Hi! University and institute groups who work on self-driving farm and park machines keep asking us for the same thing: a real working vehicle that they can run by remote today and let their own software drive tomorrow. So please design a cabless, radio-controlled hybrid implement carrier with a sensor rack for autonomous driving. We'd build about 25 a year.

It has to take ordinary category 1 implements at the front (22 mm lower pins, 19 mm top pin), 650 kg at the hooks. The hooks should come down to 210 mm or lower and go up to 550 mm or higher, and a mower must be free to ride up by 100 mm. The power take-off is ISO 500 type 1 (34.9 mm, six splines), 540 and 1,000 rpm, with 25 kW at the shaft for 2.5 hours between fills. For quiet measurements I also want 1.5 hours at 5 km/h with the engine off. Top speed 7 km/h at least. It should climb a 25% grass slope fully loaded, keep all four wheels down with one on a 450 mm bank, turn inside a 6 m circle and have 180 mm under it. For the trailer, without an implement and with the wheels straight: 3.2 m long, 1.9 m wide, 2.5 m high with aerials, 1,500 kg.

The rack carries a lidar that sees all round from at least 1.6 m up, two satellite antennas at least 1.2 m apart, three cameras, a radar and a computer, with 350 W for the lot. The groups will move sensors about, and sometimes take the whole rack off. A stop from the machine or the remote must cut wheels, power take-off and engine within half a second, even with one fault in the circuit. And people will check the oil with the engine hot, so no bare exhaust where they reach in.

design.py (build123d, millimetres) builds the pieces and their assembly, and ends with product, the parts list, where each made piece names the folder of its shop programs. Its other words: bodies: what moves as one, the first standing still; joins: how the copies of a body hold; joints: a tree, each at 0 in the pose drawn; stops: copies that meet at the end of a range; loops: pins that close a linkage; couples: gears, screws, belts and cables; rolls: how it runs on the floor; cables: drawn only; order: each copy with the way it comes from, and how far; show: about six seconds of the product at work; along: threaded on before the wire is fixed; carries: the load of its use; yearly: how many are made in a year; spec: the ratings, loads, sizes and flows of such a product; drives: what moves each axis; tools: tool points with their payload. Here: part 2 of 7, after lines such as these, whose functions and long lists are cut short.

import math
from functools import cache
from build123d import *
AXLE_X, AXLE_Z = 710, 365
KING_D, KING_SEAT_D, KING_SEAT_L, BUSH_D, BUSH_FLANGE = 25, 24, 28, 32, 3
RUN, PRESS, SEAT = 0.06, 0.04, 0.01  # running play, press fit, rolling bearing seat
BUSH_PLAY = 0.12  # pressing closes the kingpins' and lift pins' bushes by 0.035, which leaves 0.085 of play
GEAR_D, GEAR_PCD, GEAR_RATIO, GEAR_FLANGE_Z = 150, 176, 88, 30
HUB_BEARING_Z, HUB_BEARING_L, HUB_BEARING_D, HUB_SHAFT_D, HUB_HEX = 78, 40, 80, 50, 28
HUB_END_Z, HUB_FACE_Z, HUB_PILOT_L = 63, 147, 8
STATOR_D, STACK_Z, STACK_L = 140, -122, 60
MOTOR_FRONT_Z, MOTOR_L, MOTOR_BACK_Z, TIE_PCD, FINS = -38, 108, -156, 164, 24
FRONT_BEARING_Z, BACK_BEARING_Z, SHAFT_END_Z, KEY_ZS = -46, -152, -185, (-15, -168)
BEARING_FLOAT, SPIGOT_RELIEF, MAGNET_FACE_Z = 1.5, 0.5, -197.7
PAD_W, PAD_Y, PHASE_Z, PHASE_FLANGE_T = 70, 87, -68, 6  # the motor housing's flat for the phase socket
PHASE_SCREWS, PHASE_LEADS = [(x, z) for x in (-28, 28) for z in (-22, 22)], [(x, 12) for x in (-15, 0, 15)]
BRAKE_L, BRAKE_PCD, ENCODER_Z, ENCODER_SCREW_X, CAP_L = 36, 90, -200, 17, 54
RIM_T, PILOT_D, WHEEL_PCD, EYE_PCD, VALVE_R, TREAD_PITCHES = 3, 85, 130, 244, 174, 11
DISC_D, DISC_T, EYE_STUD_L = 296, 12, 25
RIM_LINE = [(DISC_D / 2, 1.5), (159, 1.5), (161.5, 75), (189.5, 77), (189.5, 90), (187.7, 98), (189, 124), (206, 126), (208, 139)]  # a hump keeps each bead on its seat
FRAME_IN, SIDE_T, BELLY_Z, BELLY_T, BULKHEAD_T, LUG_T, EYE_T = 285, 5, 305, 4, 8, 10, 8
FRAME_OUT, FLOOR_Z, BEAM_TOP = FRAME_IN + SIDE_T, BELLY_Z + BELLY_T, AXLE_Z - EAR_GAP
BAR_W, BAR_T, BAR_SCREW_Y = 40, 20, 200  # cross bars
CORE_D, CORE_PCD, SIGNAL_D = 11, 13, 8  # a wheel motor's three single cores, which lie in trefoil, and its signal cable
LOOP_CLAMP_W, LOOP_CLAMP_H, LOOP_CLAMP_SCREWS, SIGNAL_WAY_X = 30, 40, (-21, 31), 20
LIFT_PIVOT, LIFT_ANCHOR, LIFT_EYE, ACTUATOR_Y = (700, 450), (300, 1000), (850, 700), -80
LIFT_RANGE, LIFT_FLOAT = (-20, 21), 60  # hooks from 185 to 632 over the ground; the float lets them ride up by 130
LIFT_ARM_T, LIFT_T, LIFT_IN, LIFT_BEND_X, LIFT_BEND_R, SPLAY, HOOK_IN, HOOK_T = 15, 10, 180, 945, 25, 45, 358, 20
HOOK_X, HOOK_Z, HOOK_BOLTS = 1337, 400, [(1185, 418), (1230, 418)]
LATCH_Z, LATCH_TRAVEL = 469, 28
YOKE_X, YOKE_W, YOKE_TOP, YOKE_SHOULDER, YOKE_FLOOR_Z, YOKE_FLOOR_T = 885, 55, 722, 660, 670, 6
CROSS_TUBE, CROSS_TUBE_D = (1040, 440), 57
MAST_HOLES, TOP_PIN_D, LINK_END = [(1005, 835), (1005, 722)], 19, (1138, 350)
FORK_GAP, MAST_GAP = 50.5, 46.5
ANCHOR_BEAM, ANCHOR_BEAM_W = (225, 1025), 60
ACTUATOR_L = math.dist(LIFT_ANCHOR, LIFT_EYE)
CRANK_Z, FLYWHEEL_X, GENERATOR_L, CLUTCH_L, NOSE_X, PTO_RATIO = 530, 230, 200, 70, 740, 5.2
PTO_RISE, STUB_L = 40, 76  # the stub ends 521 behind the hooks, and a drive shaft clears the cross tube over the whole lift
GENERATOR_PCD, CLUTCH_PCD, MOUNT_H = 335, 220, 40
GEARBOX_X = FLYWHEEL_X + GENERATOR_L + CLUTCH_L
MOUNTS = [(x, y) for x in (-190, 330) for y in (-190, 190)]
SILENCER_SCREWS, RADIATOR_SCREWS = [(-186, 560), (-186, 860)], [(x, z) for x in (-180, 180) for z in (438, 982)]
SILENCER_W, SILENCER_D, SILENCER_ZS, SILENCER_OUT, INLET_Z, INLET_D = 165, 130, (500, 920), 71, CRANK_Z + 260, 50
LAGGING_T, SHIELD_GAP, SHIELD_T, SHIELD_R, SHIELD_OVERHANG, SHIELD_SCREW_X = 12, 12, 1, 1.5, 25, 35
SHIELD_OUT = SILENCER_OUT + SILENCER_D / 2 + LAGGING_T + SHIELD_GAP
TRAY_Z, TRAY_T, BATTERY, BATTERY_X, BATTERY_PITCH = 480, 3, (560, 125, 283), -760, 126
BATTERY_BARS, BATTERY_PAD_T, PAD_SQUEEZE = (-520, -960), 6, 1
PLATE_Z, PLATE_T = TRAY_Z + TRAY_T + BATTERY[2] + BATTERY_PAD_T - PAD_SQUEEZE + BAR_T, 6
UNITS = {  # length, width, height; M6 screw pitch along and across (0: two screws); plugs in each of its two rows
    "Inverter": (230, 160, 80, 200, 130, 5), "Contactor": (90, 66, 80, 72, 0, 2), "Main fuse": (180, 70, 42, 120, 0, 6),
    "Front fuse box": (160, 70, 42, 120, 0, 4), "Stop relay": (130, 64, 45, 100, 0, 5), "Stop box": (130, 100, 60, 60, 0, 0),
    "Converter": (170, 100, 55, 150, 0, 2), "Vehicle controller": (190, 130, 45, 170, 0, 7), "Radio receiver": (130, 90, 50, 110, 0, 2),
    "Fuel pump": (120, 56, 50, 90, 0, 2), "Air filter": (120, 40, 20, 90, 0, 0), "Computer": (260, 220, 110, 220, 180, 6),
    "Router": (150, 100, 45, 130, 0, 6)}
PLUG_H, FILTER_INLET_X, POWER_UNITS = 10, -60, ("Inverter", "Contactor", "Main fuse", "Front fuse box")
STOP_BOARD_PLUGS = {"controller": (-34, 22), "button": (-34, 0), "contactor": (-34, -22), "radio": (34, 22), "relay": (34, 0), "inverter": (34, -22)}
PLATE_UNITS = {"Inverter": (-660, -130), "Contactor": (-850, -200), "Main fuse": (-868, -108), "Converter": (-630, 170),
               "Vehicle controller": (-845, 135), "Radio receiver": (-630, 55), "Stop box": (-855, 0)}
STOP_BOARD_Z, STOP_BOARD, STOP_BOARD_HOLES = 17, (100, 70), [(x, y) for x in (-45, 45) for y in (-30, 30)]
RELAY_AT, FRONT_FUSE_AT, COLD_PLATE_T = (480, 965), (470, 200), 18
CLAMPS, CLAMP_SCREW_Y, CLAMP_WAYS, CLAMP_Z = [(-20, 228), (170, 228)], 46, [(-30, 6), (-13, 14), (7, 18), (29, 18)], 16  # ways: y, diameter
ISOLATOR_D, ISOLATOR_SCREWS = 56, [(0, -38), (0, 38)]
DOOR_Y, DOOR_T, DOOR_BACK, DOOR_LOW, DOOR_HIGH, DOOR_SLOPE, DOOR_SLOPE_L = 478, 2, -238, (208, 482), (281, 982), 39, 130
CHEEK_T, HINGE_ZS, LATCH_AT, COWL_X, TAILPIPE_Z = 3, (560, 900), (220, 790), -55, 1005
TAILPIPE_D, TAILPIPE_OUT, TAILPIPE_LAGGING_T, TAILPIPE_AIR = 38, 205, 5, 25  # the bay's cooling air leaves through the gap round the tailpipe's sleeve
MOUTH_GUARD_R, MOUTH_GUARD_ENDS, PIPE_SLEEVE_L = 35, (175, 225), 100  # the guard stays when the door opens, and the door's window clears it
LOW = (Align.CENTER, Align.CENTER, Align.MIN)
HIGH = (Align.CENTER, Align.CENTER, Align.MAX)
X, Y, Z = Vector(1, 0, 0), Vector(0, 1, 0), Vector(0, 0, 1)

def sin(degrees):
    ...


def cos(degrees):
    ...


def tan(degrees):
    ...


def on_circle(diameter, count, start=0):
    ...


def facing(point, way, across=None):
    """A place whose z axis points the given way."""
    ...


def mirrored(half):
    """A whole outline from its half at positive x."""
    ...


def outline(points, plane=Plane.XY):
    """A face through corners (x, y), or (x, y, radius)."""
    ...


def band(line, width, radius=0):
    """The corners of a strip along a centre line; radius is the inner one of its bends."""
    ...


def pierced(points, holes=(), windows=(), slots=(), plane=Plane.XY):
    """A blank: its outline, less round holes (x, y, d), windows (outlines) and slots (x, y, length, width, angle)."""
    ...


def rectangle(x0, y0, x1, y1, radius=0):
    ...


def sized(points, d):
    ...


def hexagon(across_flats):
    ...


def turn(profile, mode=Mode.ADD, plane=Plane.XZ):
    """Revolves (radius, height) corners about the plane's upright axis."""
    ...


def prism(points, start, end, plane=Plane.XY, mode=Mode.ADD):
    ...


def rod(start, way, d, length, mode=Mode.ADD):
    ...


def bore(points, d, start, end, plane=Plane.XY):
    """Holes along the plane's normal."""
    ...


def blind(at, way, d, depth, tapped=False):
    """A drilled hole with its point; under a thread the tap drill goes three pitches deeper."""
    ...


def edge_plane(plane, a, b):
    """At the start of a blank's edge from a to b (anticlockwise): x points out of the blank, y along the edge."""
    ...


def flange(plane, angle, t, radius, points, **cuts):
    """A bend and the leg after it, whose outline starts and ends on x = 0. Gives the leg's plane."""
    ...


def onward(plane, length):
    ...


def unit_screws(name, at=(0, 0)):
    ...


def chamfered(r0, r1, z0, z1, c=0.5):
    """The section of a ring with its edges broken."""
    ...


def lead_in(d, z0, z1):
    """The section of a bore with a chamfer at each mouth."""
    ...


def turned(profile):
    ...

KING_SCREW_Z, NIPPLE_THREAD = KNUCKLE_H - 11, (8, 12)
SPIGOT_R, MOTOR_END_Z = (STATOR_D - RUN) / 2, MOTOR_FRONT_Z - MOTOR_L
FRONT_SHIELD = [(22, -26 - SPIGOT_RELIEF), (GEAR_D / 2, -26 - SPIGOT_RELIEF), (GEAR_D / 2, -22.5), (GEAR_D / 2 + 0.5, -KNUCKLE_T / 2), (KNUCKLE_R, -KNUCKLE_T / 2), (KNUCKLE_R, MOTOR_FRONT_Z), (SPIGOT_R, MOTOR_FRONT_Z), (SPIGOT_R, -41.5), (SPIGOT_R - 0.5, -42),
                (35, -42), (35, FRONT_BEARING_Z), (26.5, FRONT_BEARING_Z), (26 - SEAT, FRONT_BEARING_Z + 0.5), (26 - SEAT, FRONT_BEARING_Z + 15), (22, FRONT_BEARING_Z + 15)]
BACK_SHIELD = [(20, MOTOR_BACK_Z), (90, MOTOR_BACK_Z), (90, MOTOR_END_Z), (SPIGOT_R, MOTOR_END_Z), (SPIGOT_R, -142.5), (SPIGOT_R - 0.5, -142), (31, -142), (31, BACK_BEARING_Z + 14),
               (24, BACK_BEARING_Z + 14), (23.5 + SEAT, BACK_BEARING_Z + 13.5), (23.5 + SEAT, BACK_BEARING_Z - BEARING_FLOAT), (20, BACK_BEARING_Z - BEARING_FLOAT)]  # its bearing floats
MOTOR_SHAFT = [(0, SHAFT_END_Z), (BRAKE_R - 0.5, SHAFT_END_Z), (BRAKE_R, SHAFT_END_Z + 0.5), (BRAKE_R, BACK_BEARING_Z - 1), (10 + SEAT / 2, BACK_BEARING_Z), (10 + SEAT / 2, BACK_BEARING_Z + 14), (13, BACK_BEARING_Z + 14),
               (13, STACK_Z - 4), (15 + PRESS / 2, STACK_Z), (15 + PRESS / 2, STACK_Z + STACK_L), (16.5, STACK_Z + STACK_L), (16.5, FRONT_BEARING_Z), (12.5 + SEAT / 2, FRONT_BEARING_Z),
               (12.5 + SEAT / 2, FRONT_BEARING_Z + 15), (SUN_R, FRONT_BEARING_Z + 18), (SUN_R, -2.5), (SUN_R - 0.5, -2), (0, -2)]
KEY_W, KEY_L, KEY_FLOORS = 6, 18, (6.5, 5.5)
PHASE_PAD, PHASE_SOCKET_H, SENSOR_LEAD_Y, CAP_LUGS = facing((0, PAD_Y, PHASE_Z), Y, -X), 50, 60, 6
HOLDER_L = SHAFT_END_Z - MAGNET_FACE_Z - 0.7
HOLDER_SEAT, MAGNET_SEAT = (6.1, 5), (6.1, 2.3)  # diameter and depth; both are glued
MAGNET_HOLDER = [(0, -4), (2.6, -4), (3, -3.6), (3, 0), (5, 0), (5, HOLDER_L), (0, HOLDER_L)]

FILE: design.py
@cache
def make_gear_sun():
    with BuildPart() as sun:
        turn([(10, -25.5), (20, -25.5), (20, -19.9), (40, -19.9), (40, 1.9), (12, 1.9), (12, 14.9), (0, 14.9), (0, 0), (10, 0)])
        prism(rectangle(0, -KEY_W / 2, 12.8, KEY_W / 2), -26, 0, mode=Mode.SUBTRACT)
    return sun.part


@cache
def make_gear_carrier():
    end = HUB_FACE_Z + HUB_PILOT_L
    with BuildPart() as carrier:
        turn([(12.05, 2), (65.95, 2), (65.95, 29.9), (53.9, 29.9), (53.9, 53.9), (0, 53.9), (0, 15), (12.05, 15)])
        prism(hexagon(HUB_HEX - 0.1), 50, end - 0.2)
        bore([(0, 0)], 12, end - 22, end)
    return carrier.part


@cache
def make_towing_knob():
    return turned([(0, -18), (6, -18), (6, 0), (20, 0), (20, 3), (17, 4), (17, 24, 3), (0, 24)])


@cache
def make_front_shield():
    with BuildPart() as shield:
        turn(FRONT_SHIELD)
        bore(on_circle(GEAR_PCD, 6), 10, MOTOR_FRONT_Z, 0)
        bore(on_circle(TIE_PCD, 4, 45), 6, MOTOR_FRONT_Z, 0)
    return shield.part


@cache
def make_back_shield():
    with BuildPart() as shield:
        turn(BACK_SHIELD)
        bore(on_circle(TIE_PCD, 4, 45), 6.6, MOTOR_BACK_Z, MOTOR_END_Z)
        bore([*on_circle(TIE_PCD, CAP_LUGS), *on_circle(BRAKE_PCD, 3, 30)], 5, MOTOR_BACK_Z, -142)
        bore([(0, SENSOR_LEAD_Y)], 6.6, MOTOR_BACK_Z, -142)  # the winding sensor's lead
    return shield.part


def finned_section():
    """The outside of the extruded motor housing; a flat takes the place of four fins."""
    fin = [(74.9, -2.4), (87, -1.6), (87, 1.6), (74.9, 2.4)]
    fins = [(x * cos(a) - y * sin(a), x * sin(a) + y * cos(a)) for a in (90 + (k + 0.5) * 360 / FINS for k in range(2, FINS - 2)) for x, y in fin]
    return [*fins, *mirrored([(PAD_W / 2, 66), (PAD_W / 2, PAD_Y)])]


@cache
def make_motor_housing():
    pad = Plane(Pos(0, 0, -MOTOR_END_Z) * PHASE_PAD)
    with BuildPart() as housing:
        prism(finned_section(), 0, MOTOR_L)
        turn(lead_in(STATOR_D, 0, MOTOR_L), Mode.SUBTRACT)
        bore(PHASE_LEADS, 11, -25, 0, pad)
        for at in PHASE_SCREWS:
            blind(pad.from_local_coords(at), -Y, 5, 12, tapped=True)
    return housing.part


@cache
def make_phase_socket():  # with its plug locked on
    with BuildPart() as socket:
        extrude(pierced(rectangle(-PAD_W / 2, -28, PAD_W / 2, 28, 6), sized(PHASE_SCREWS, 5.5)), PHASE_FLANGE_T)
        prism(rectangle(-29, -17, 29, 17, 12), PHASE_FLANGE_T, 34)
        prism(rectangle(-6, 17, 6, 21), 14, 32)
        rod((0, 0, 34), Z, 33, PHASE_SOCKET_H - 34)
    return socket.part


@cache
def make_stator():
    r = (STATOR_D - RUN) / 2  # bonded: a press fit would let go in the warm aluminium
    return turned([(41, 0), (44, 0), (44, -16, 6), (66, -16, 6), (66, 0), (r, 0), (r, STACK_L), (66, STACK_L), (66, STACK_L + 16, 6), (44, STACK_L + 16, 6), (44, STACK_L), (41, STACK_L)])


@cache
def make_rotor():
    with BuildPart() as rotor:
        turn(rectangle(15, 0, 40.3, STACK_L))
        bore(on_circle(52, 10), 8, 0, STACK_L)
    return rotor.part


@cache
def make_motor_shaft():
    with BuildPart() as shaft:
        turn(MOTOR_SHAFT)
        for z, floor in zip(KEY_ZS, KEY_FLOORS):
            with BuildSketch(Plane((floor, 0, z), Z, X)):
                SlotOverall(KEY_L, KEY_W)
            extrude(amount=KEY_W, mode=Mode.SUBTRACT)
        blind(Z * SHAFT_END_Z, Z, *HOLDER_SEAT)
    return shaft.part


@cache
def make_key():  # DIN 6885 A
    with BuildPart() as key:
        with BuildSketch():
            SlotOverall(KEY_L, KEY_W)
        extrude(amount=KEY_W)
    return key.part


def ring_of(inner_d, outer_d, width):
    return turned(rectangle(inner_d / 2, 0, outer_d / 2, width))


def bearing_ring(d, parting_d, width):
    gap = 0.05 * (d > parting_d)
    r, low, high = parting_d / 2 + gap, width / 2 - 3 + gap, width / 2 + 3 - gap
    return turned([(d / 2, width), (d / 2, 0), (r, 0), (r, low), (r - 1.5, low), (r - 1.5, high), (r, high), (r, width)])


@cache
def make_front_bearing_inner():
    return bearing_ring(25, 33.6, 15)


@cache
def make_front_bearing_outer():
    return bearing_ring(52, 33.6, 15)


@cache
def make_back_bearing_inner():
    return bearing_ring(20, 28.6, 14)


@cache
def make_back_bearing_outer():  # free to slide in its shield; the wave spring presses it against its balls
    return bearing_ring(47, 28.6, 14)


@cache
def make_brake():
    with BuildPart() as brake:
        turn([(15.05, 0), (51, 0), (51, -BRAKE_L), (11, -BRAKE_L), (11, -24), (15.05, -24), (15.05, -13), (38, -13), (38, -4), (15.05, -4)])
        for x in (-ENCODER_SCREW_X, ENCODER_SCREW_X):
            rod((x, 0, -BRAKE_L), -Z, 7, MOTOR_BACK_Z - BRAKE_L - ENCODER_Z)
            rod((x, 0, ENCODER_Z - MOTOR_BACK_Z), Z, 3, 8, Mode.SUBTRACT)
        bore(on_circle(BRAKE_PCD, 3, 30), 5.5, -BRAKE_L, 0)
    return brake.part


@cache
def make_brake_disc():
    with BuildPart() as disc:
        turn([(9, -1), (15, -1), (15, -4.2), (37, -4.2), (37, -12.8), (15, -12.8), (15, -23), (9, -23)])
        prism(rectangle(0, -KEY_W / 2, 11.8, KEY_W / 2), -23, 0, mode=Mode.SUBTRACT)
    return disc.part


@cache
def make_bearing_spring():  # four waves, 2.7 high when free
    r, low, high = 23.3, 0.15, BEARING_FLOAT - 0.15
    with BuildPart() as spring:
        prism(band([(-r - 1, high), (-21, high), (-15, low), (0, high), (15, low), (21, high), (r + 1, high)], 0.5, 4), -r - 1, r + 1, Plane.XZ)
        turn(rectangle(20.2, -1, r, 3), Mode.INTERSECT)
    return spring.part


@cache
def make_magnet_holder():  # keeps the magnet 10 from the steel shaft and 1.2 from the sensor
    with BuildPart() as holder:
        turn(MAGNET_HOLDER)
        blind(Z * HOLDER_L, -Z, *MAGNET_SEAT)
    return holder.part


@cache
def make_magnet():
    return turned(rectangle(0, 0, 3, 3))


ENCODER_BOARD, BOARD_T = (44, 40), 1.6


@cache
def make_encoder_board():
    length, width = ENCODER_BOARD
    with BuildPart() as board:
        extrude(pierced(rectangle(-length / 2, -width / 2, length / 2, width / 2), [(x, 0, 3.2) for x in (-ENCODER_SCREW_X, ENCODER_SCREW_X)]), BOARD_T)
    return board.part


CAP_R, CAP_WALL, CAP_LUG_T, SEAL_GROOVE, LIMITER_D = 74, 2.5, 10, 2.3, 8
SOCKET_Y, SOCKET_Z, SOCKET_BOSS_T = 75, -24, 7


@cache
def make_motor_cap():
    with BuildPart() as cap:
        turn([(0, -CAP_L), (CAP_R, -CAP_L, 15), (CAP_R, 0), (CAP_R - CAP_WALL, 0), (CAP_R - CAP_WALL, CAP_WALL - CAP_L, 12.5), (0, CAP_WALL - CAP_L)])
        with PolarLocations(TIE_PCD / 2 - 1, CAP_LUGS):
            Box(17, 16, CAP_LUG_T, align=HIGH)
        turn([(66.5, 0), (66.5, -4.5), (CAP_R - 1, -7.5), (CAP_R + 1, -4.5), (CAP_R + 1, 0)])
        turn(rectangle(69.1, -SEAL_GROOVE, 72.9, 0), Mode.SUBTRACT)  # squeezes the O-ring by 23%
        bore(on_circle(TIE_PCD, CAP_LUGS), LIMITER_D + 0.4, -CAP_LUG_T, 0)
        rod((0, SOCKET_Y, SOCKET_Z), -Y, 34, SOCKET_BOSS_T)
        rod((0, SOCKET_Y, SOCKET_Z), -Y, 22.5, 15, Mode.SUBTRACT)
    return cap.part


@cache
def make_cap_sleeve():  # takes the screw's preload off the plastic
    return turned([(2.75, 0), (LIMITER_D / 2, 0), (LIMITER_D / 2, CAP_LUG_T), (5.5, CAP_LUG_T), (5.5, CAP_LUG_T + 1), (2.75, CAP_LUG_T + 1)])


@cache
def make_cap_seal():
    with BuildPart() as seal:
        Torus(71, 1.5)
    return seal.part


@cache
def make_motor_socket():
    return turned([(0, -22), (11, -22), (11, 0), (15, 0), (15, 2), (0, 2)])


# ---------------------------------------------------------------- wheels

def rim_half(valve):
    with BuildPart() as half:
        turn(band(RIM_LINE, RIM_T, 5))
        if valve:
            bore([(VALVE_R, 0)], 9, 70, 82)
    return half.part


@cache
def make_wheel_disc():
    with BuildPart() as disc:
        Cylinder(DISC_D / 2, DISC_T, align=LOW)
        bore([(0, 0)], PILOT_D, 0, DISC_T)
        bore(on_circle(WHEEL_PCD, 4), 15, 0, DISC_T)
        bore(on_circle(EYE_PCD, 2, 90), 13, 0, DISC_T)
    return disc.part


@cache
def make_outer_rim():
    return rim_half(True)


@cache
def make_inner_rim():
    return rim_half(False)


@cache
def make_tyre():
    def both(half):
        return [*half, *((p[0], -p[1], *p[2:]) for p in reversed(half))]

    def section(side, crown, flat, shoulder=0):
        with BuildSketch(Plane.XZ) as sketch:
            add(outline(side))
            SlotCenterToCenter(flat, 2 * crown, 90, mode=Mode.INTERSECT)
            for z in (-520, 520) if shoulder else ():
                with Locations((0, z)):
                    Circle(shoulder, mode=Mode.INTERSECT)
        return sketch.sketch

    wall = [(188.5, 100), (189.5, 122.6, 6), (207.5, 124.6), (212, 143), (250, 162, 80), (294, 161), (295, 163.5), (299, 163.5), (300, 161), (304, 158), (AXLE_Z, 150)]
    inside = [(215, 110), (255, 146, 40), (308, 140, 30), (332, 50, 200)]
    ribs = [[(-97, v - 26), (-52, v - 26), (0, v + 26), (50, v + 26), (90, v - 14)] for v in (-19, 19)]
    long_lug = [(-24, 170), (-24, 92), (-14, 46), (26, 46), (22, 92), (22, 170)]
    short_lug = [(-22, 170), (-24, 125), (-8, 82), (30, 88), (18, 128), (22, 170)]
    pitch = 360 / TREAD_PITCHES
    with BuildPart() as lugs:
        for line, way, at in [*((rib, 1, 0) for rib in ribs), (long_lug, 1, -0.37), (short_lug, 1, 0.12), (long_lug, -1, 0.13), (short_lug, -1, -0.38)]:
            prism(band([(u * way, v * way) for u, v in line], 15), 290, 380, Plane.YZ.rotated((0, 0, 180 + at * pitch)))
        revolve(section([*both([(318, 170), (318, 132), (340, 60)]), (380, -170), (380, 170)], AXLE_Z, 60, 745), Axis.Z, mode=Mode.INTERSECT)
    with BuildPart() as tyre:
        revolve(section([*both(wall), *both(inside)[::-1]], AXLE_Z - 16, 40), Axis.Z)
        with PolarLocations(0, TREAD_PITCHES):
            add(lugs.part)
    return tyre.part


@cache
def make_valve():
    return turned([(0, -6), (7, -6), (7, -2.2), (4.5, -2.2), (4.5, 2.2), (6.5, 2.2), (4, 18), (4, 26), (5, 26), (5, 36), (0, 36)])


@cache
def make_wheel_eye():  # takes the clamp of a twin wheel
    with BuildPart() as eye:
        turn([(0, -EYE_STUD_L), (6, -EYE_STUD_L), (6, 0), (16, 0), (16, 8), (10, 14), (0, 14)])
        extrude(pierced([(-14, 8), (14, 8), (20, 74, 18), (-20, 74, 18)], slots=[(0, 48, 32, 20, 90)], plane=Plane.XZ), 6, both=True)
    return eye.part


# ---------------------------------------------------------------- front linkage

SPLAY_L = (HOOK_IN - LIFT_ARM_T - LIFT_IN - (2 * LIFT_BEND_R + LIFT_ARM_T) * (1 - cos(SPLAY))) / sin(SPLAY)
ARM_STRAIGHT_X = LIFT_BEND_X + (2 * LIFT_BEND_R + LIFT_ARM_T) * sin(SPLAY) + SPLAY_L * cos(SPLAY)
CROSS_TUBE_HALF = LIFT_IN + (CROSS_TUBE[0] - LIFT_BEND_X - (LIFT_BEND_R + LIFT_ARM_T) * tan(SPLAY / 2)) * tan(SPLAY)
BOSS_D, BOSS_L = 56, 40
LIFT_BOSS = chamfered(BUSH_D / 2, BOSS_D / 2, -BOSS_L / 2, BOSS_L / 2)
PEG_D, PEG_L, PEG_CLEAR, PIN_HEAD_T = 6, 12, 7, 6


def linch_z(gap):
    return -(gap + 2 * LIFT_T + 3.2)


def pin_profile(d, gap, play=RUN):
    r, end = d / 2 - play / 2, -gap - 2 * LIFT_T - 17.5
    return [(0, end), (r - 2, end), (r, end + 4), (r, 0), (d / 2 + 12.5, 0), (d / 2 + 12.5, PIN_HEAD_T - 1), (d / 2 + 11.5, PIN_HEAD_T), (0, PIN_HEAD_T)]


def pin_holes(at, d, play=0):
    """For a pin, and under it for the peg that keeps it from turning."""
    return [(*at, d + play), (at[0], at[1] - d / 2 - PEG_CLEAR, PEG_D + 0.5)]


def other_hand(piece):
    with BuildPart() as twin:
        add(piece)
        mirror(about=Plane.YZ, mode=Mode.REPLACE)
    return twin.part


@cache
def make_right_lift_arm():
    x, z = LIFT_PIVOT
    root = [(x - 48, z - 44, 44), (880, 356, 60), (LIFT_BEND_X, 360), (LIFT_BEND_X, 520), (925, 535, 26), (YOKE_X + YOKE_W, 585), (YOKE_X + YOKE_W, YOKE_SHOULDER), (YOKE_X - 5, YOKE_SHOULDER), (832, 540, 60), (x - 48, z + 44, 44)]
    with BuildPart() as arm:
        extrude(pierced(root, [(x, z, BOSS_D + 0.4)]), LIFT_ARM_T)
        splay = flange(onward(Plane.XY, LIFT_BEND_X), SPLAY, LIFT_ARM_T, LIFT_BEND_R, [(0, 360), (SPLAY_L, 378), (SPLAY_L, 458), (120, 476, 300), (0, 520)])
        flange(onward(splay, SPLAY_L), -SPLAY, LIFT_ARM_T, LIFT_BEND_R, [(0, 378), (118, 378, 10), (118, 458, 10), (0, 458)], holes=[(u - ARM_STRAIGHT_X, v, 15) for u, v in HOOK_BOLTS])
    return arm.part


@cache
def make_left_lift_arm():
    return other_hand(make_right_lift_arm())


@cache
def make_lift_boss():
    return turned(LIFT_BOSS)


YOKE_CORNER = LIFT_IN - (YOKE_TOP - LIFT_T - YOKE_SHOULDER)


def yoke_strip(corner, reach, width, t):
    """Level out to the corner of its underside, then down at 45 degrees."""
    flat = corner - LIFT_BEND_R * tan(22.5)
    leg = (reach - corner) / cos(45) - LIFT_BEND_R * tan(22.5)
    with BuildPart() as strip:
        extrude(outline(rectangle(0, -flat, width, flat)), t)
        for a, b in (((0, -flat), (width, -flat)), ((width, flat), (0, flat))):
            flange(edge_plane(Plane.XY, a, b), -45, t, LIFT_BEND_R, rectangle(0, 0, leg, width))
    return strip.part


@cache
def make_yoke_top():
    return yoke_strip(YOKE_CORNER, LIFT_IN, YOKE_W, LIFT_T)


@cache
def make_yoke_floor():  # with the top and the two webs it closes a box, which bears the twist from actuator and top link
    return yoke_strip(104, LIFT_IN - YOKE_FLOOR_T, YOKE_W - 2 * LIFT_T, YOKE_FLOOR_T)


@cache
def make_yoke_web():
    with BuildPart() as web:
        extrude(outline(mirrored([(100, 662, 40), (160, 590), (LIFT_IN, 590), (LIFT_IN, YOKE_SHOULDER), (YOKE_CORNER, YOKE_TOP - LIFT_T, LIFT_BEND_R)])), LIFT_T)
    return web.part


@cache
def make_yoke_lug():
    x, z = LIFT_EYE
    with BuildPart() as lug:
        extrude(pierced([(YOKE_X, z - 34), (YOKE_X, YOKE_TOP), (YOKE_X + 50, YOKE_TOP), (YOKE_X + 5, z + 44, 20), (x - 32, z + 32, 30), (x - 32, z - 34, 30)], pin_holes((x, z), KING_D)), LIFT_T)
    return lug.part


@cache
def make_mast_plate():
    (x, top), (_, low) = MAST_HOLES
    edge = [(YOKE_X + 15, YOKE_TOP), (YOKE_X + YOKE_W, YOKE_TOP), (YOKE_X + YOKE_W, YOKE_FLOOR_Z), (x + 30, low - 28, 26), (x + 22, low + 60, 60), (x + 26, top + 26, 22), (x - 22, top + 26, 22), (x - 38, low + 70, 60)]
    with BuildPart() as plate:
        extrude(pierced(edge, [hole for at in MAST_HOLES for hole in pin_holes(at, TOP_PIN_D, 0.2)]), LIFT_T)
    return plate.part


@cache
def make_cross_tube():
    with BuildPart() as tube:
        rod(Y * -400, Y, CROSS_TUBE_D, 800)
        rod(Y * -400, Y, CROSS_TUBE_D - 8, 800, Mode.SUBTRACT)
        for way in (-1, 1):
            split(bisect_by=Plane(Y * way * CROSS_TUBE_HALF, z_dir=(sin(SPLAY), -way * cos(SPLAY), 0)))
    return tube.part


@cache
def make_lift_brace():
    x, y = CROSS_TUBE[0] + CROSS_TUBE_D / 2, HOOK_IN - LIFT_ARM_T
    with BuildPart() as brace:
        extrude(outline([(x, 60), (ARM_STRAIGHT_X + 30, y - 14), (ARM_STRAIGHT_X + 30, y), (ARM_STRAIGHT_X + 2, y), (x, 150)]), LIFT_T)
    return brace.part


LINK_WAY = (Vector(LINK_END[0], 0, LINK_END[1]) - Vector(MAST_HOLES[1][0], 0, MAST_HOLES[1][1])).normalized()
LINK = facing((MAST_HOLES[1][0], 0, MAST_HOLES[1][1]), LINK_WAY, Y)
TUBE_FROM_LINK = (LINK.inverse() * Pos(CROSS_TUBE[0], 0, CROSS_TUBE[1])).position
LINK_D = 38


@cache
def make_link_rest():
    foot = TUBE_FROM_LINK.Y + CROSS_TUBE_D / 2
    with BuildPart() as rest:
        extrude(pierced(mirrored([(32, foot), (32, 14, 4)]), slots=[(0, 21, 42 + LINK_D, LINK_D + 2, 90)]), EYE_T)
    return rest.part


@cache
def make_top_link():  # category 1, stowed on the mast; its threaded and ball ends are one solid with it
    length = math.dist(MAST_HOLES[1], LINK_END)
    with BuildPart() as link:
        turn([(0, 15), (13, 15), (13, 95), (17, 95), (17, 140), (LINK_D / 2, 144), (LINK_D / 2, length - 75), (13, length - 65), (13, length - 15), (0, length - 15)])
        for z in (0, length):
            rod((-12, 0, z), X, 52, 24)
            rod((-23, 0, z), X, 30, 46)
            rod((-23, 0, z), X, TOP_PIN_D + 0.2, 46, Mode.SUBTRACT)
        rod((-20, 0, 205), X, 12, 40, Mode.SUBTRACT)
    return link.part

HOOK = [(1150, 392, 10), (1200, 368, 40), (HOOK_X - 48, 366, 10), (HOOK_X - 30, HOOK_Z - 60, 36), (HOOK_X + 40, HOOK_Z - 60, 46), (HOOK_X + 58, HOOK_Z + 5, 60),
        (HOOK_X + 44, HOOK_Z + 68, 7), (HOOK_X + 24, HOOK_Z + 68, 7), (HOOK_X + 12, HOOK_Z + 30), (HOOK_X + 12, HOOK_Z - 12, 11.5), (HOOK_X - 12, HOOK_Z - 12, 11.5),
        (HOOK_X - 12, HOOK_Z + 55), (HOOK_X + 2, HOOK_Z + 128, 6), (HOOK_X - 14, HOOK_Z + 128, 6), (HOOK_X - 34, 458), (1150, 458, 10)]  # the throat takes a category 1 pin of 22


@cache
def make_hook():
    with BuildPart() as hook:
        extrude(pierced(HOOK, sized(HOOK_BOLTS, 15)), HOOK_T)
        rod((HOOK_X - 36, LATCH_Z, HOOK_T / 2), X, 14, 32, Mode.SUBTRACT)  # the latch bolt passes through and closes the throat
    return hook.part


@cache
def make_latch_barrel():
    with BuildPart() as barrel:
        prism([(-10, -11), (10, -11), (10, 11, 9), (-10, 11, 9)], 0, 58, Plane.YZ)
        rod((0, 0, 0), X, 13, 58, Mode.SUBTRACT)
        rod((12, 0, 0), X, 16, LATCH_TRAVEL + 6, Mode.SUBTRACT)
    return barrel.part


@cache
def make_latch_bolt():
    with BuildPart() as bolt:
        with BuildLine() as path:
            FilletPolyline((83, 0, 0), (-78, 0, 0), (-78, 0, 52), radius=14)
        with BuildSketch(Plane.YZ.offset(83)):
            Circle(6.45)
        sweep(path=path.line)
        rod((-LATCH_TRAVEL - 9, 0, 0), X, 18, 8)
        rod((12, 0, 0), X, 15.8, 6)
    return bolt.part


@cache
def make_lift_clevis():
    x, z = LIFT_PIVOT
    with BuildPart() as clevis:
        extrude(pierced([(x - 75, FLOOR_Z), (x + 75, FLOOR_Z), (x + 30, z + 38, 34), (x - 30, z + 38, 34)], pin_holes((x, z), KING_D)), LIFT_T)
    return clevis.part


@cache
def make_anchor_beam():
    half = ANCHOR_BEAM_W / 2
    with BuildPart() as beam:
        extrude(pierced(rectangle(-half, -half, half, half, 8), windows=[rectangle(5 - half, 5 - half, half - 5, half - 5, 3)]), FRAME_IN, both=True)
    return beam.part


@cache
def make_anchor_lug():
    (x, z), front, under = LIFT_ANCHOR, ANCHOR_BEAM[0] + ANCHOR_BEAM_W / 2, ANCHOR_BEAM[1] - ANCHOR_BEAM_W / 2
    with BuildPart() as lug:
        extrude(pierced([(front, under + 52), (front, under), (front - 50, under), (front - 50, under - 16), (x + 33, z - 38, 30), (x + 33, z + 28, 30)], pin_holes((x, z), KING_D)), LIFT_T)
    return lug.part


def linkage_pin(d, gap, play=RUN):
    turn(pin_profile(d, gap, play))
    rod((-d, 0, linch_z(gap)), X, 6.2, 2 * d, Mode.SUBTRACT)
    bore([(-d / 2 - PEG_CLEAR, 0)], PEG_D, 0, PIN_HEAD_T)


@cache
def make_peg():
    return turned(rectangle(0, 0, PEG_D / 2, PEG_L))


GREASE_Z = -LIFT_T - FORK_GAP / 2
GREASE_WAY = (5, PIN_HEAD_T - GREASE_Z + 3)


@cache
def make_lift_pin():  # grease goes down its middle and out between the bushes
    with BuildPart() as pin:
        linkage_pin(KING_D, FORK_GAP, BUSH_PLAY)
        blind(Z * PIN_HEAD_T, -Z, *NIPPLE_THREAD, tapped=True)
        blind(Z * PIN_HEAD_T, -Z, *GREASE_WAY)
        rod((0, 0, GREASE_Z), Y, 3, KING_D, Mode.SUBTRACT)
    return pin.part


@cache
def make_top_pin():
    with BuildPart() as pin:
        linkage_pin(TOP_PIN_D, MAST_GAP)
    return pin.part


@cache
def make_linch_pin():  # DIN 11023
    with BuildPart() as linch:
        rod((-20, 0, 0), X, 6, 40)
        prism(rectangle(16, -6, 26, 6), -20, 3)
        with Locations((0, 0, -17)):
            Torus(21, 1.7)
    return linch.part


EYE_W, TUBE_END, ROD_END = FORK_GAP - 0.5, 420, ACTUATOR_L - LIFT_FLOAT - 30


def actuator_eye(z):
    rod((-EYE_W / 2, 0, z), X, 56, EYE_W)
    rod((-EYE_W / 2, 0, z), X, KING_D, EYE_W, Mode.SUBTRACT)


@cache
def make_actuator_case():
    with BuildPart() as case:
        prism(rectangle(-23, -20, 23, 20), 15, 50)
        actuator_eye(0)
        prism(rectangle(-38, -38, 125, 38, 30), 48, 110)
        rod((0, 0, 110), Z, 70, TUBE_END - 110)
        rod((85, 0, 110), Z, 74, 170)
        rod((0, 0, 120), Z, 40 + RUN, TUBE_END - 120, Mode.SUBTRACT)
    return case.part


@cache
def make_actuator_rod():
    floor = ROD_END - 30 - LIFT_FLOAT
    return turned([(0, 230), (20, 230), (20, ROD_END), (11.03, ROD_END), (11.03, ROD_END - 10), (14.03, ROD_END - 10), (14.03, floor), (0, floor)])


@cache
def make_actuator_eye():  # it pulls on its collar and slides in freely, so that a mower follows the ground
    with BuildPart() as eye:
        turn([(0, ROD_END - 30), (14, ROD_END - 30), (14, ROD_END - 10), (11, ROD_END - 10), (11, ACTUATOR_L - 20), (0, ACTUATOR_L - 20)])
        actuator_eye(ACTUATOR_L)
    return eye.part


# ---------------------------------------------------------------- power unit: its origins lie on the crank's axis

ALONG_X = Plane((0, 0, 0), Y, -Z)  # a half section (radius, x)
FOOT_Z = FLOOR_Z + MOUNT_H - CRANK_Z
JACKET_PORTS = {way: Vector(170, way * 155, -50) for way in (-1, 1)}  # out of line with the flange's screws
ENGINE_FEET, GENERATOR_FEET = ([(x - FLYWHEEL_X, y) for x, y in mounts] for mounts in (MOUNTS[:2], MOUNTS[2:]))


def spindle(profile, mode=Mode.ADD):
    turn(profile, mode, ALONG_X)


def feet(spots):
    for x, y in spots:
        prism([(y * 0.5, FOOT_Z), (y * 1.16, FOOT_Z), (y * 1.16, FOOT_Z + 18), (y * 0.85, FOOT_Z + 22), (y * 0.5, -60)], x - 30, x + 30, Plane.YZ)
    bore(spots, 10, FOOT_Z, FOOT_Z + 16)


@cache
def make_engine():
    with BuildPart() as engine:
        prism(mirrored([(95, -195, 20), (112, -70), (135, -60), (135, 60), (105, 130), (105, 250), (118, 250), (118, 365), (92, 370), (85, 430, 25)]), -470, -75, Plane.YZ)
        prism(mirrored([(70, -70, 40), (90, 380, 70)]), -500, -470, Plane.YZ)
        spindle([(0, -90), (150, -90), (180, -50), (180, 0), (152, 0), (152, -45), (0, -45)])
        rod((-450, 190, 310), X, 80, 380)  # intake plenum
        rod((-440, -165, 260), X, 76, 340)  # exhaust manifold in its heat shield
        for x in (-410, -320, -230, -140):
            rod((x, 0, 310), Y, 42, 190)
            rod((x, 0, 260), -Y, 38, 165)
            rod((x, 0, 425), Z, 30, 22)
        rod((COWL_X - FLYWHEEL_X, -165, 260), -Y, 50, 50)
        rod((-260, -175, 30), X, 80, 170)  # starter
        rod((-140, -100, -70), -Y, 76, 125)  # oil filter, oil filler and dipstick lie behind the right door
        rod((-150, -100, 345), (0, -1, 0.2), 36, 130)
        rod((-100, -110, 90), (0, -1, 0.6), 12, 140)
        feet(ENGINE_FEET)
        bore([(0, 0)], 56 + RUN, -510, 0, Plane.YZ)
        bore(on_circle(GENERATOR_PCD, 6), 10, -24, 0, Plane.YZ)
    return engine.part


@cache
def make_crankshaft():
    with BuildPart() as crank:
        spindle([(0, -530), (70, -530), (62, -517), (70, -504), (36, -504), (36, -500.2), (28, -500.2), (28, -44.8), (145, -44.8), (145, -10), (0, -10)])
        prism(hexagon(36), -40, -10, Plane.YZ, Mode.SUBTRACT)
    return crank.part


@cache
def make_engine_mount():
    return turned([(5, 0), (30, 0), (30, 3), (26, MOUNT_H / 2), (30, MOUNT_H - 3), (30, MOUNT_H), (5, MOUNT_H), (5, MOUNT_H + 14), (0, MOUNT_H + 14), (0, 15), (5, 15)])


@cache
def make_generator():
    with BuildPart() as generator:
        spindle([(25.03, 0), (180, 0), (180, 14), (148, 14), (148, GENERATOR_L), (25.03, GENERATOR_L), (25.03, GENERATOR_L - 26), (101, GENERATOR_L - 26), (101, 24), (25.03, 24)])
        prism(rectangle(-60, 130, 60, 185, 8), 60, 160, Plane.YZ)
        for way, at in JACKET_PORTS.items():
            rod(at, Y * -way, 16, 25)
        feet(GENERATOR_FEET)
        bore(on_circle(GENERATOR_PCD, 6), 11, 0, 14, Plane.YZ)
        bore(on_circle(CLUTCH_PCD, 4, 45), 10, GENERATOR_L - 22, GENERATOR_L, Plane.YZ)
    return generator.part


@cache
def make_generator_rotor():
    with BuildPart() as rotor:
        spindle([(0, -8), (25, -8), (25, 24.2), (100, 24.2), (100, GENERATOR_L - 26.2), (25, GENERATOR_L - 26.2), (25, GENERATOR_L), (0, GENERATOR_L)])
        prism(hexagon(35.9), -36, GENERATOR_L + 30, Plane.YZ)
    return rotor.part


@cache
def make_clutch():
    with BuildPart() as clutch:
        spindle([(30.03, 0), (122, 0), (122, CLUTCH_L), (30.03, CLUTCH_L), (30.03, CLUTCH_L - 8), (95, CLUTCH_L - 8), (95, 20), (30.03, 20)])
        bore(on_circle(CLUTCH_PCD, 4, 45), 11, 0, CLUTCH_L, Plane.YZ)
    return clutch.part


@cache
def make_clutch_rotor():  # engaged
    with BuildPart() as rotor:
        spindle([(0, 2), (30, 2), (30, 20.2), (92, 20.2), (92, CLUTCH_L - 8.2), (30, CLUTCH_L - 8.2), (30, CLUTCH_L - 2), (0, CLUTCH_L - 2)])
        prism(hexagon(36), 0, CLUTCH_L, Plane.YZ, Mode.SUBTRACT)
    return rotor.part


NOSE = NOSE_X - GEARBOX_X


@cache
def make_pto_gearbox():
    output = Plane((0, 0, PTO_RISE), Y, -Z)
    with BuildPart() as case:
        spindle([(0, 0), (122, 0), (122, 12), (72, 12), (72, 125), (0, 125)])
        turn([(0, 12), (72, 12), (72, 125), (40, 150), (40, NOSE), (0, NOSE)], plane=output)
        spindle([(0, 0), (25.03, 0), (25.03, 15), (50.1, 15), (50.1, 60.1), (0, 60.1)], Mode.SUBTRACT)
        turn([(0, 60), (60, 60), (60, 115), (20.03, 115), (20.03, NOSE), (0, NOSE)], Mode.SUBTRACT, output)
        bore(on_circle(CLUTCH_PCD, 4, 45), 11, 0, 12, Plane.YZ)
    return case.part


@cache
def make_pto_input():
    with BuildPart() as sun:
        spindle([(0, 0), (25, 0), (25, 15.2), (50, 15.2), (50, 60), (0, 60)])
        prism(hexagon(35.9), -30, 0, Plane.YZ)
    return sun.part


@cache
def make_pto_shaft():  # the stub is ISO 500 type 1: 34.9 with six splines, and the groove for a yoke's lock 38 from its end
    end = NOSE + STUB_L
    with BuildPart() as shaft:
        spindle([(0, 60.2), (59.9, 60.2), (59.9, 114.8), (20, 114.8), (20, NOSE), (17.45, NOSE), (17.45, end - 5), (14.5, end), (0, end)])
        for a, b in zip(range(0, 360, 60), range(60, 420, 60)):
            flanks = [(u * cos(angle) - v * sin(angle), u * sin(angle) + v * cos(angle)) for angle, u, v in ((a, 13.3, 4.3), (a, 20, 4.3), (b, 20, -4.3), (b, 13.3, -4.3))]
            prism(flanks, NOSE, end, Plane.YZ, Mode.SUBTRACT)
        with Locations(Plane.YZ.offset(end - 38)):
            Torus(29.4 / 2 + 6.8, 6.8, mode=Mode.SUBTRACT)
    return shaft.part


BOOT_DROOP, BOOT_L, CUFF_D, CUFF_L = 31, 150, 90, 106
GUARD_SCREW, GUARD_EAR = (-51, 53), 8
BOOT_END = Pos(CUFF_L, 0, 4) * Rot(0, 90 + BOOT_DROOP, 0)


@cache
def make_pto_boot():
    ribs = [(60 - k * 1.3 - 9 * (k % 2), 14 + 9 * k) for k in range(15)]
    section = Plane(BOOT_END * Rot(90, 0, 0))
    with BuildPart() as boot:
        rod((-26, 0, 0), X, CUFF_D, CUFF_L + 28)
        turn([(0, -10), (48, -10), *ribs, (33, BOOT_L), (0, BOOT_L)], plane=section)
        rod((-26, 0, 0), X, 75.5, CUFF_L + 22, Mode.SUBTRACT)  # stretched over the gearbox's nose
        rod((0, 0, 0), X, 44, CUFF_L + 30, Mode.SUBTRACT)
        turn([(0, 0), (42, 8), (41, 45), (28, BOOT_L - 24), (28, BOOT_L), (0, BOOT_L)], Mode.SUBTRACT, section)
    return boot.part


@cache
def make_boot_cap():
    return turned([(0, 4), (31, 4, 2), (31, 0), (29.6, 0), (29.6, -10), (28, -12), (26, -12), (26, 2), (0, 2)])


@cache
def make_hose_clip():  # DIN 3017
    with BuildPart() as clip:
        add(ring_of(CUFF_D, CUFF_D + 1.6, 9))
        rod((-11, CUFF_D / 2 + 4.7, 4.5), X, 9, 22)
        rod((11, CUFF_D / 2 + 4.7, 4.5), X, 7, 5)
    return clip.part


@cache
def make_pto_guard():  # closed all round; it reaches 46 past the stub above and 112 below, over the drive shaft's yoke
    def funnel(wall):
        with BuildSketch(Plane.YZ.offset(-30)) as throat:
            Circle(66 - wall)
        with BuildSketch(Plane.YZ.offset(190)) as mouth, Locations((0, -36)):
            Ellipse(98 - wall, 118 - wall)
        return [throat.sketch, mouth.sketch]

    with BuildPart() as guard:
        loft(funnel(0))
        loft(funnel(4), mode=Mode.SUBTRACT)
        split(bisect_by=Plane((122, 0, 77), z_dir=(-cos(16), 0, -sin(16))))
        spindle([(40, -60), (CUFF_D / 2, -60), (CUFF_D / 2, -34), (66, -34), (66, -30), (40, -30)])
        prism(rectangle(-GUARD_EAR, 41, GUARD_EAR, 61), -60, -42, Plane.YZ)  # a slit collar
        prism(rectangle(-1, 30, 1, 130), -60, 0, Plane.YZ, Mode.SUBTRACT)
        bore([GUARD_SCREW], 6.6, -GUARD_EAR, GUARD_EAR, Plane.XZ)
    return guard.part


BAY_MID = 710
FAN_R, PACK_X, PACK_Y = 190, 198, 246
PACK_PORTS = {"engine in": (100, 228, 0), "engine out": (0, -228, 0), "drive in": (-80, -228, 0), "drive out": (-130, -228, 0)}


@cache
def make_radiator():  # 0.9 m3/s through the two cores takes 32 kW from the engine and 3.3 kW from generator and inverters
    duct = DOOR_Y - FRAME_OUT - 2
    with BuildPart() as radiator:
        extrude(pierced(rectangle(-PACK_X, -290, PACK_X, 290, 10), [(x, z - BAY_MID, 9) for x, z in RADIATOR_SCREWS]), 3)
        prism(rectangle(-PACK_X, -PACK_Y, PACK_X, PACK_Y, 8), 3, 116)  # shroud and engine core
        prism(rectangle(-PACK_X, -215, PACK_X, 215), 116, 142)  # low-temperature core
        extrude(pierced(rectangle(-PACK_X, -215, PACK_X, 225), windows=[rectangle(3 - PACK_X, -212, PACK_X - 3, 222)], plane=Plane.XY.offset(142)), duct - 142)  # draws through the door only
        bore([(0, 0)], 2 * FAN_R + 6, 0, 56)
        for x in (-90, 70):  # header tanks with their pressure caps
            prism(rectangle(x - 55, PACK_Y, x + 55, PACK_Y + 52), 30, 100)
            rod((x, PACK_Y + 52, 65), Y, 44, 16)
        rod((-130, -PACK_Y - 22, 60), X, 56, 110)  # the low-temperature circuit's pump
        rod((0, 0, 3), Z, 120, 10)
        rod((0, 0, 13), Z, 12, 36)
        for r in range(10, FAN_R, 12):  # finger guard
            turn(rectangle(r, 0, r + 3, 3))
        with PolarLocations(FAN_R / 2 + 1, 8):
            Box(FAN_R + 6, 4, 3, align=LOW)
    return radiator.part


@cache
def make_radiator_fan():
    with BuildPart() as fan:
        rod((0, 0, 13.3), Z, 130, 35.4)
        with PolarLocations((FAN_R + 52) / 2, 7), Locations((0, 0, 31)):
            Box(FAN_R - 60, 70, 2.5, rotation=(26, 0, 0))
        bore([(0, 0)], 12 + RUN, 0, 60)
    return fan.part


COLD_PORTS = [(-40, -95), (80, -95)]


@cache
def make_cold_plate():  # under each front inverter
    length, width = UNITS["Inverter"][:2]
    with BuildPart() as plate:
        extrude(pierced(rectangle(-length / 2, -width / 2, length / 2, width / 2, 6), sized(unit_screws("Inverter"), 6.6)), COLD_PLATE_T)
        for x, y in COLD_PORTS:
            rod((x, y, COLD_PLATE_T / 2), Y, 16, 20)
    return plate.part


SHIELD_SCREWS = [(COWL_X + way * SHIELD_SCREW_X, z) for way in (-1, 1) for _, z in SILENCER_SCREWS]


def silencer_can(grow=0):
    """The oval can, or the shape of a layer round it."""
    low, high = SILENCER_ZS
    with BuildPart() as can:
        with BuildSketch(Plane((COWL_X, low - grow, SILENCER_OUT), x_dir=X, z_dir=Y)):
            SlotOverall(SILENCER_W + 2 * grow, SILENCER_D + 2 * grow)
        extrude(amount=high - low + 2 * grow)
        fillet(can.edges().filter_by(Axis.Y, reverse=True), 20 + grow)
    return can.part


def tailpipe(grow=0):
    """The solid shape of the tailpipe, of its bore, or of a layer round it."""
    start = (COWL_X, SILENCER_ZS[1], SILENCER_OUT)
    with BuildPart() as pipe:
        with BuildLine() as path:
            FilletPolyline(start, (COWL_X, TAILPIPE_Z, SILENCER_OUT), (COWL_X, TAILPIPE_Z, TAILPIPE_OUT), radius=45)
        with BuildSketch(Plane(start, z_dir=Y)):
            Circle(TAILPIPE_D / 2 + grow)
        sweep(path=path.line)
    return pipe.part


@cache
def make_silencer():
    with BuildPart() as silencer:
        add([silencer_can(), tailpipe()])
        add(tailpipe(-2), mode=Mode.SUBTRACT)
        rod((COWL_X, INLET_Z, 0), Z, INLET_D, SILENCER_OUT)
        for x, z in SILENCER_SCREWS:
            prism(band([(x - 16, 2), (x + 30, 2), (COWL_X - 50, 62)], 4), -z - 20, -z + 20, Plane.XZ)
        bore(SILENCER_SCREWS, 9, 0, 4)
    return silencer.part


@cache
def make_silencer_jacket():  # silica fibre in a stainless skin, round the can and both pipes; the skin carries the heat shield's bosses and the mouth's guard
    with BuildPart() as jacket:
        add([silencer_can(LAGGING_T), tailpipe(TAILPIPE_LAGGING_T)])
        chamfer(jacket.faces().sort_by(Axis.Z)[-1].edges(), TAILPIPE_LAGGING_T - 1)
        for x, z in SHIELD_SCREWS:
            rod((x, z, SHIELD_OUT), -Z, 14, SHIELD_GAP + LAGGING_T)
        rod((COWL_X, INLET_Z, 0), -Z, INLET_D + 2 + 2 * LAGGING_T, PIPE_SLEEVE_L)  # laced shut round the flexible pipe
        turn(rectangle(MOUTH_GUARD_R - 1, MOUTH_GUARD_ENDS[0], MOUTH_GUARD_R, MOUTH_GUARD_ENDS[1]), plane=Plane((COWL_X, TAILPIPE_Z, 0), X, -Y))
        with Locations((COWL_X, TAILPIPE_Z, MOUTH_GUARD_ENDS[0] + 10)), PolarLocations(MOUTH_GUARD_R - 6, 3, 90):
            Box(11, 2, 16)
        add([make_silencer(), tailpipe()], mode=Mode.SUBTRACT)
        bore([(COWL_X, INLET_Z)], INLET_D + 2, -PIPE_SLEEVE_L - 1, 0)
        rod((COWL_X - 60, INLET_Z, 165 - FRAME_OUT), X, 80, 120, Mode.SUBTRACT)  # fits round the manifold's heat shield
        bore(SHIELD_SCREWS, 6, SHIELD_OUT - SHIELD_GAP, SHIELD_OUT)
    return jacket.part


@cache
def make_heat_shield():  # open above and below, so that air rises behind it
    low, length, cheek = SILENCER_ZS[0] - SHIELD_OVERHANG, SILENCER_ZS[1] - SILENCER_ZS[0] + 2 * SHIELD_OVERHANG, 65
    slant = 2 * (SHIELD_OUT - SILENCER_OUT - SHIELD_R) * tan(22.5)
    half = (SILENCER_W - SILENCER_D + slant) / 2
    corners = rectangle(COWL_X - half, low, COWL_X + half, low + length)
    with BuildPart() as shield:
        extrude(pierced(corners, sized(SHIELD_SCREWS, 7)), SHIELD_T)
        for a, b in (corners[1:3], (corners[3], corners[0])):
            wing = flange(edge_plane(Plane.XY, a, b), -45, SHIELD_T, SHIELD_R, rectangle(0, 0, slant, length))
            flange(onward(wing, slant), -45, SHIELD_T, SHIELD_R, [(0, 0), (cheek, 0, 15), (cheek, length, 15), (0, length)])
    return shield.part


# ---------------------------------------------------------------- electrics

def unit_base(name):
    """The box of a bought unit, with its tapped holes underneath."""
    length, width, height = UNITS[name][:3]
    prism(rectangle(-length / 2, -width / 2, length / 2, width / 2, 6), 0, height)
    bore(unit_screws(name), 6, 0, 12)
    return length, width, height


def plug_spots(name):
    length, width, _, _, _, count = UNITS[name]
    return [(length * ((k + 0.5) / count - 0.5), way * (width / 2 - 15)) for way in (-1, 1) for k in range(count)]


def plugged_unit(name):
    """Two rows of keyed sockets stand on it, with cooling fins between them."""
    with BuildPart() as unit:
        length, width, height = unit_base(name)
        if width > 90:
            with Locations((0, 0, height)), GridLocations(0, 12, 1, int(width // 12) - 5):
                Box(length - 30, 7, 20, mode=Mode.SUBTRACT)
        with Locations(*[(x, y, height) for x, y in plug_spots(name)]):
            Cylinder(14 if name in POWER_UNITS else 11, PLUG_H, align=LOW)
    return unit.part


@cache
def make_inverter():
    return plugged_unit("Inverter")


@cache
def make_converter():
    return plugged_unit("Converter")


@cache
def make_vehicle_controller():
    return plugged_unit("Vehicle controller")


@cache
def make_radio_receiver():
    return plugged_unit("Radio receiver")


@cache
def make_contactor():
    return plugged_unit("Contactor")


@cache
def make_main_fuse():
    return plugged_unit("Main fuse")


@cache
def make_front_fuse_box():
    return plugged_unit("Front fuse box")


@cache
def make_stop_relay():
    return plugged_unit("Stop relay")


@cache
def make_isolator():
    with BuildPart() as isolator:
        prism(rectangle(-34, -48, 34, 48, 14), 0, 10)
        rod((0, 0, 0), -Z, ISOLATOR_D, 64)
        rod((0, 0, 10), Z, 44, 12)
        prism(rectangle(-8, -30, 8, 44, 6), 22, 44)
        bore(ISOLATOR_SCREWS, 6, 0, 10)
    return isolator.part


@cache
def make_cable_clamp():
    with BuildPart() as clamp:
        prism(rectangle(-15, -CLAMP_SCREW_Y - 8, 15, CLAMP_SCREW_Y + 8, 4), 0, 2 * CLAMP_Z)
        for y, d in CLAMP_WAYS:
            bore([(y, CLAMP_Z)], d, -15, 15, Plane.YZ)
        bore([(0, -CLAMP_SCREW_Y), (0, CLAMP_SCREW_Y)], 6, 0, 15)
    return clamp.part


@cache
def make_loop_clamp():  # its two halves and their rubber inserts, screwed down on the cables, are one solid here
    half = LOOP_CLAMP_W / 2
    with BuildPart() as clamp:
        extrude(pierced(rectangle(LOOP_CLAMP_SCREWS[0] - 8, -half, LOOP_CLAMP_SCREWS[1] + 8, half, 4), [(x, 0, 6.6) for x in LOOP_CLAMP_SCREWS]), LOOP_CLAMP_H)
        for x, d in ((0, CORE_PCD + CORE_D), (SIGNAL_WAY_X, SIGNAL_D)):
            bore([(x, LOOP_CLAMP_H / 2)], d, -half, half, Plane.XZ)
    return clamp.part


@cache
def make_fuel_pump():
    return plugged_unit("Fuel pump")


@cache
def make_air_filter():
    with BuildPart() as can:
        unit_base("Air filter")
        rod((-120, 0, 88), X, 140, 250)
        rod((-120, 0, 88), -X, 52, 20)
        rod((FILTER_INLET_X, 0, 88), Y, 50, 90)
    return can.part


@cache
def make_battery():
    length, width, height = BATTERY
    with BuildPart() as battery:
        prism(rectangle(-length / 2, -width / 2, length / 2, width / 2, 6), 0, height)
        prism(rectangle(-length / 2, -width / 2, 40 - length / 2, width / 2), height - 45, height, mode=Mode.SUBTRACT)
        for y in (-35, 35):
            rod((20 - length / 2, y, height - 45), Z, 22, 14)
    return battery.part


@cache
def make_battery_pad():
    with BuildPart() as pad:
        Box(BAR_W, 4 * BATTERY_PITCH, BATTERY_PAD_T, align=HIGH)
    return pad.part


def folded_tray(length, width, height, t, radius, holes=(), side_holes=(), lower=0):
    """Outside sizes. side_holes (x, height, d) lie in both sides that run along x; these may be lower."""
    x, y, leg = length / 2 - t - radius, width / 2 - t - radius, height - t - radius
    corners = rectangle(-x, -y, x, y)
    extrude(pierced(corners, holes), t)
    for k, (a, b) in enumerate(zip(corners, corners[1:] + corners[:1])):
        flange(edge_plane(Plane.XY, a, b), 90, t, radius, rectangle(0, 0, leg - lower * (k % 2 == 0), math.dist(a, b)), holes=[(h - t - radius, abs(u - a[0]), d) for u, h, d in side_holes if k % 2 == 0])


@cache
def make_battery_tray():
    with BuildPart() as tray:
        folded_tray(BATTERY[0] + 14, 4 * BATTERY_PITCH + 13, 40, TRAY_T, 4)
        for k in range(4):  # air to each battery, and a way out for water
            prism(rectangle(-170, (k - 1.5) * BATTERY_PITCH - 42, 120, (k - 1.5) * BATTERY_PITCH + 42, 30), 0, TRAY_T, mode=Mode.SUBTRACT)
    return tray.part


@cache
def make_equipment_plate():  # it also spreads the inverter's heat
    holes = [*sized([p for name, at in PLATE_UNITS.items() for p in unit_screws(name, at)], 6.6), *((x, y, 11) for x in BATTERY_BARS for y in (-BAR_SCREW_Y, BAR_SCREW_Y))]
    with BuildPart() as plate:
        extrude(pierced(rectangle(-985, -240, -495, 240, 10), holes), PLATE_T)
    return plate.part


@cache
def make_stop_board():
    length, width = STOP_BOARD
    with BuildPart() as board:
        extrude(pierced(rectangle(-length / 2, -width / 2, length / 2, width / 2), sized(STOP_BOARD_HOLES, 3.2)), BOARD_T)
    return board.part


BOX_WALL, BOX_LID_T, BOX_GLAND_Z, BOX_SCREWS = 4, 4, 46, [(x, y) for x in (-59, 59) for y in (-44, 44)]
BOX_GLANDS = [(math.copysign(UNITS["Stop box"][0] / 2, x), y, BOX_GLAND_Z) for x, y in STOP_BOARD_PLUGS.values()]


@cache
def make_stop_box():
    with BuildPart() as box:
        length, width, height = unit_base("Stop box")
        x, y = length / 2 - BOX_WALL, width / 2 - BOX_WALL
        prism(rectangle(-x, -y, x, y), 14, height, mode=Mode.SUBTRACT)
        for spots, d, top, screw in ((STOP_BOARD_HOLES, 7, STOP_BOARD_Z, 3), (BOX_SCREWS, 10, height, 4)):
            for at in spots:
                rod((*at, 14), Z, d, top - 14)
            bore(spots, screw, top - 10, top)
        for at in BOX_GLANDS:
            rod(at, X * -at[0], 12, BOX_WALL, Mode.SUBTRACT)
    return box.part


@cache
def make_stop_box_lid():
    length, width = UNITS["Stop box"][:2]
    with BuildPart() as lid:
        extrude(pierced(rectangle(-length / 2, -width / 2, length / 2, width / 2, 6), sized(BOX_SCREWS, 4.5)), BOX_LID_T)
    return lid.part


def cable_gland(d, flats, height, ways, way_d):
    with BuildPart() as gland:
        turn([(0, -8), (d / 2, -8), (d / 2, 0), (flats / 2 - 0.5, 0), (flats / 2 - 0.5, height, 3), (0, height)])
        prism(hexagon(flats), 0, 5)
        bore(ways, way_d, -8, height)
    return gland.part


@cache
def make_box_gland():
    return cable_gland(12, 15, 16, [(0, 0)], 6)


@cache
def make_stop_button():
    return turned([(0, -40), (11, -40), (11, 0), (30, 0), (30, 2), (14, 2), (14, 18), (20, 18), (20, 30, 8), (0, 30)])


@cache
def make_panel_socket():
    return turned([(0, -34), (11, -34), (11, 0), (22, 0), (22, 5), (17, 5), (17, 26), (19, 26), (19, 32, 2), (0, 32)])


@cache
def make_implement_socket():
    with BuildPart() as socket:
        prism(rectangle(-32, -18, 32, 50), 0, 14)
        prism(rectangle(-40, 36, 66, 152, 10), 0, 78)
        rod((4, 152, 42), Y, 50, 12)
        rod((66, 118, 42), X, 44, 22)
        bore([(-15, 0), (15, 0)], 6, 0, 12)
    return socket.part
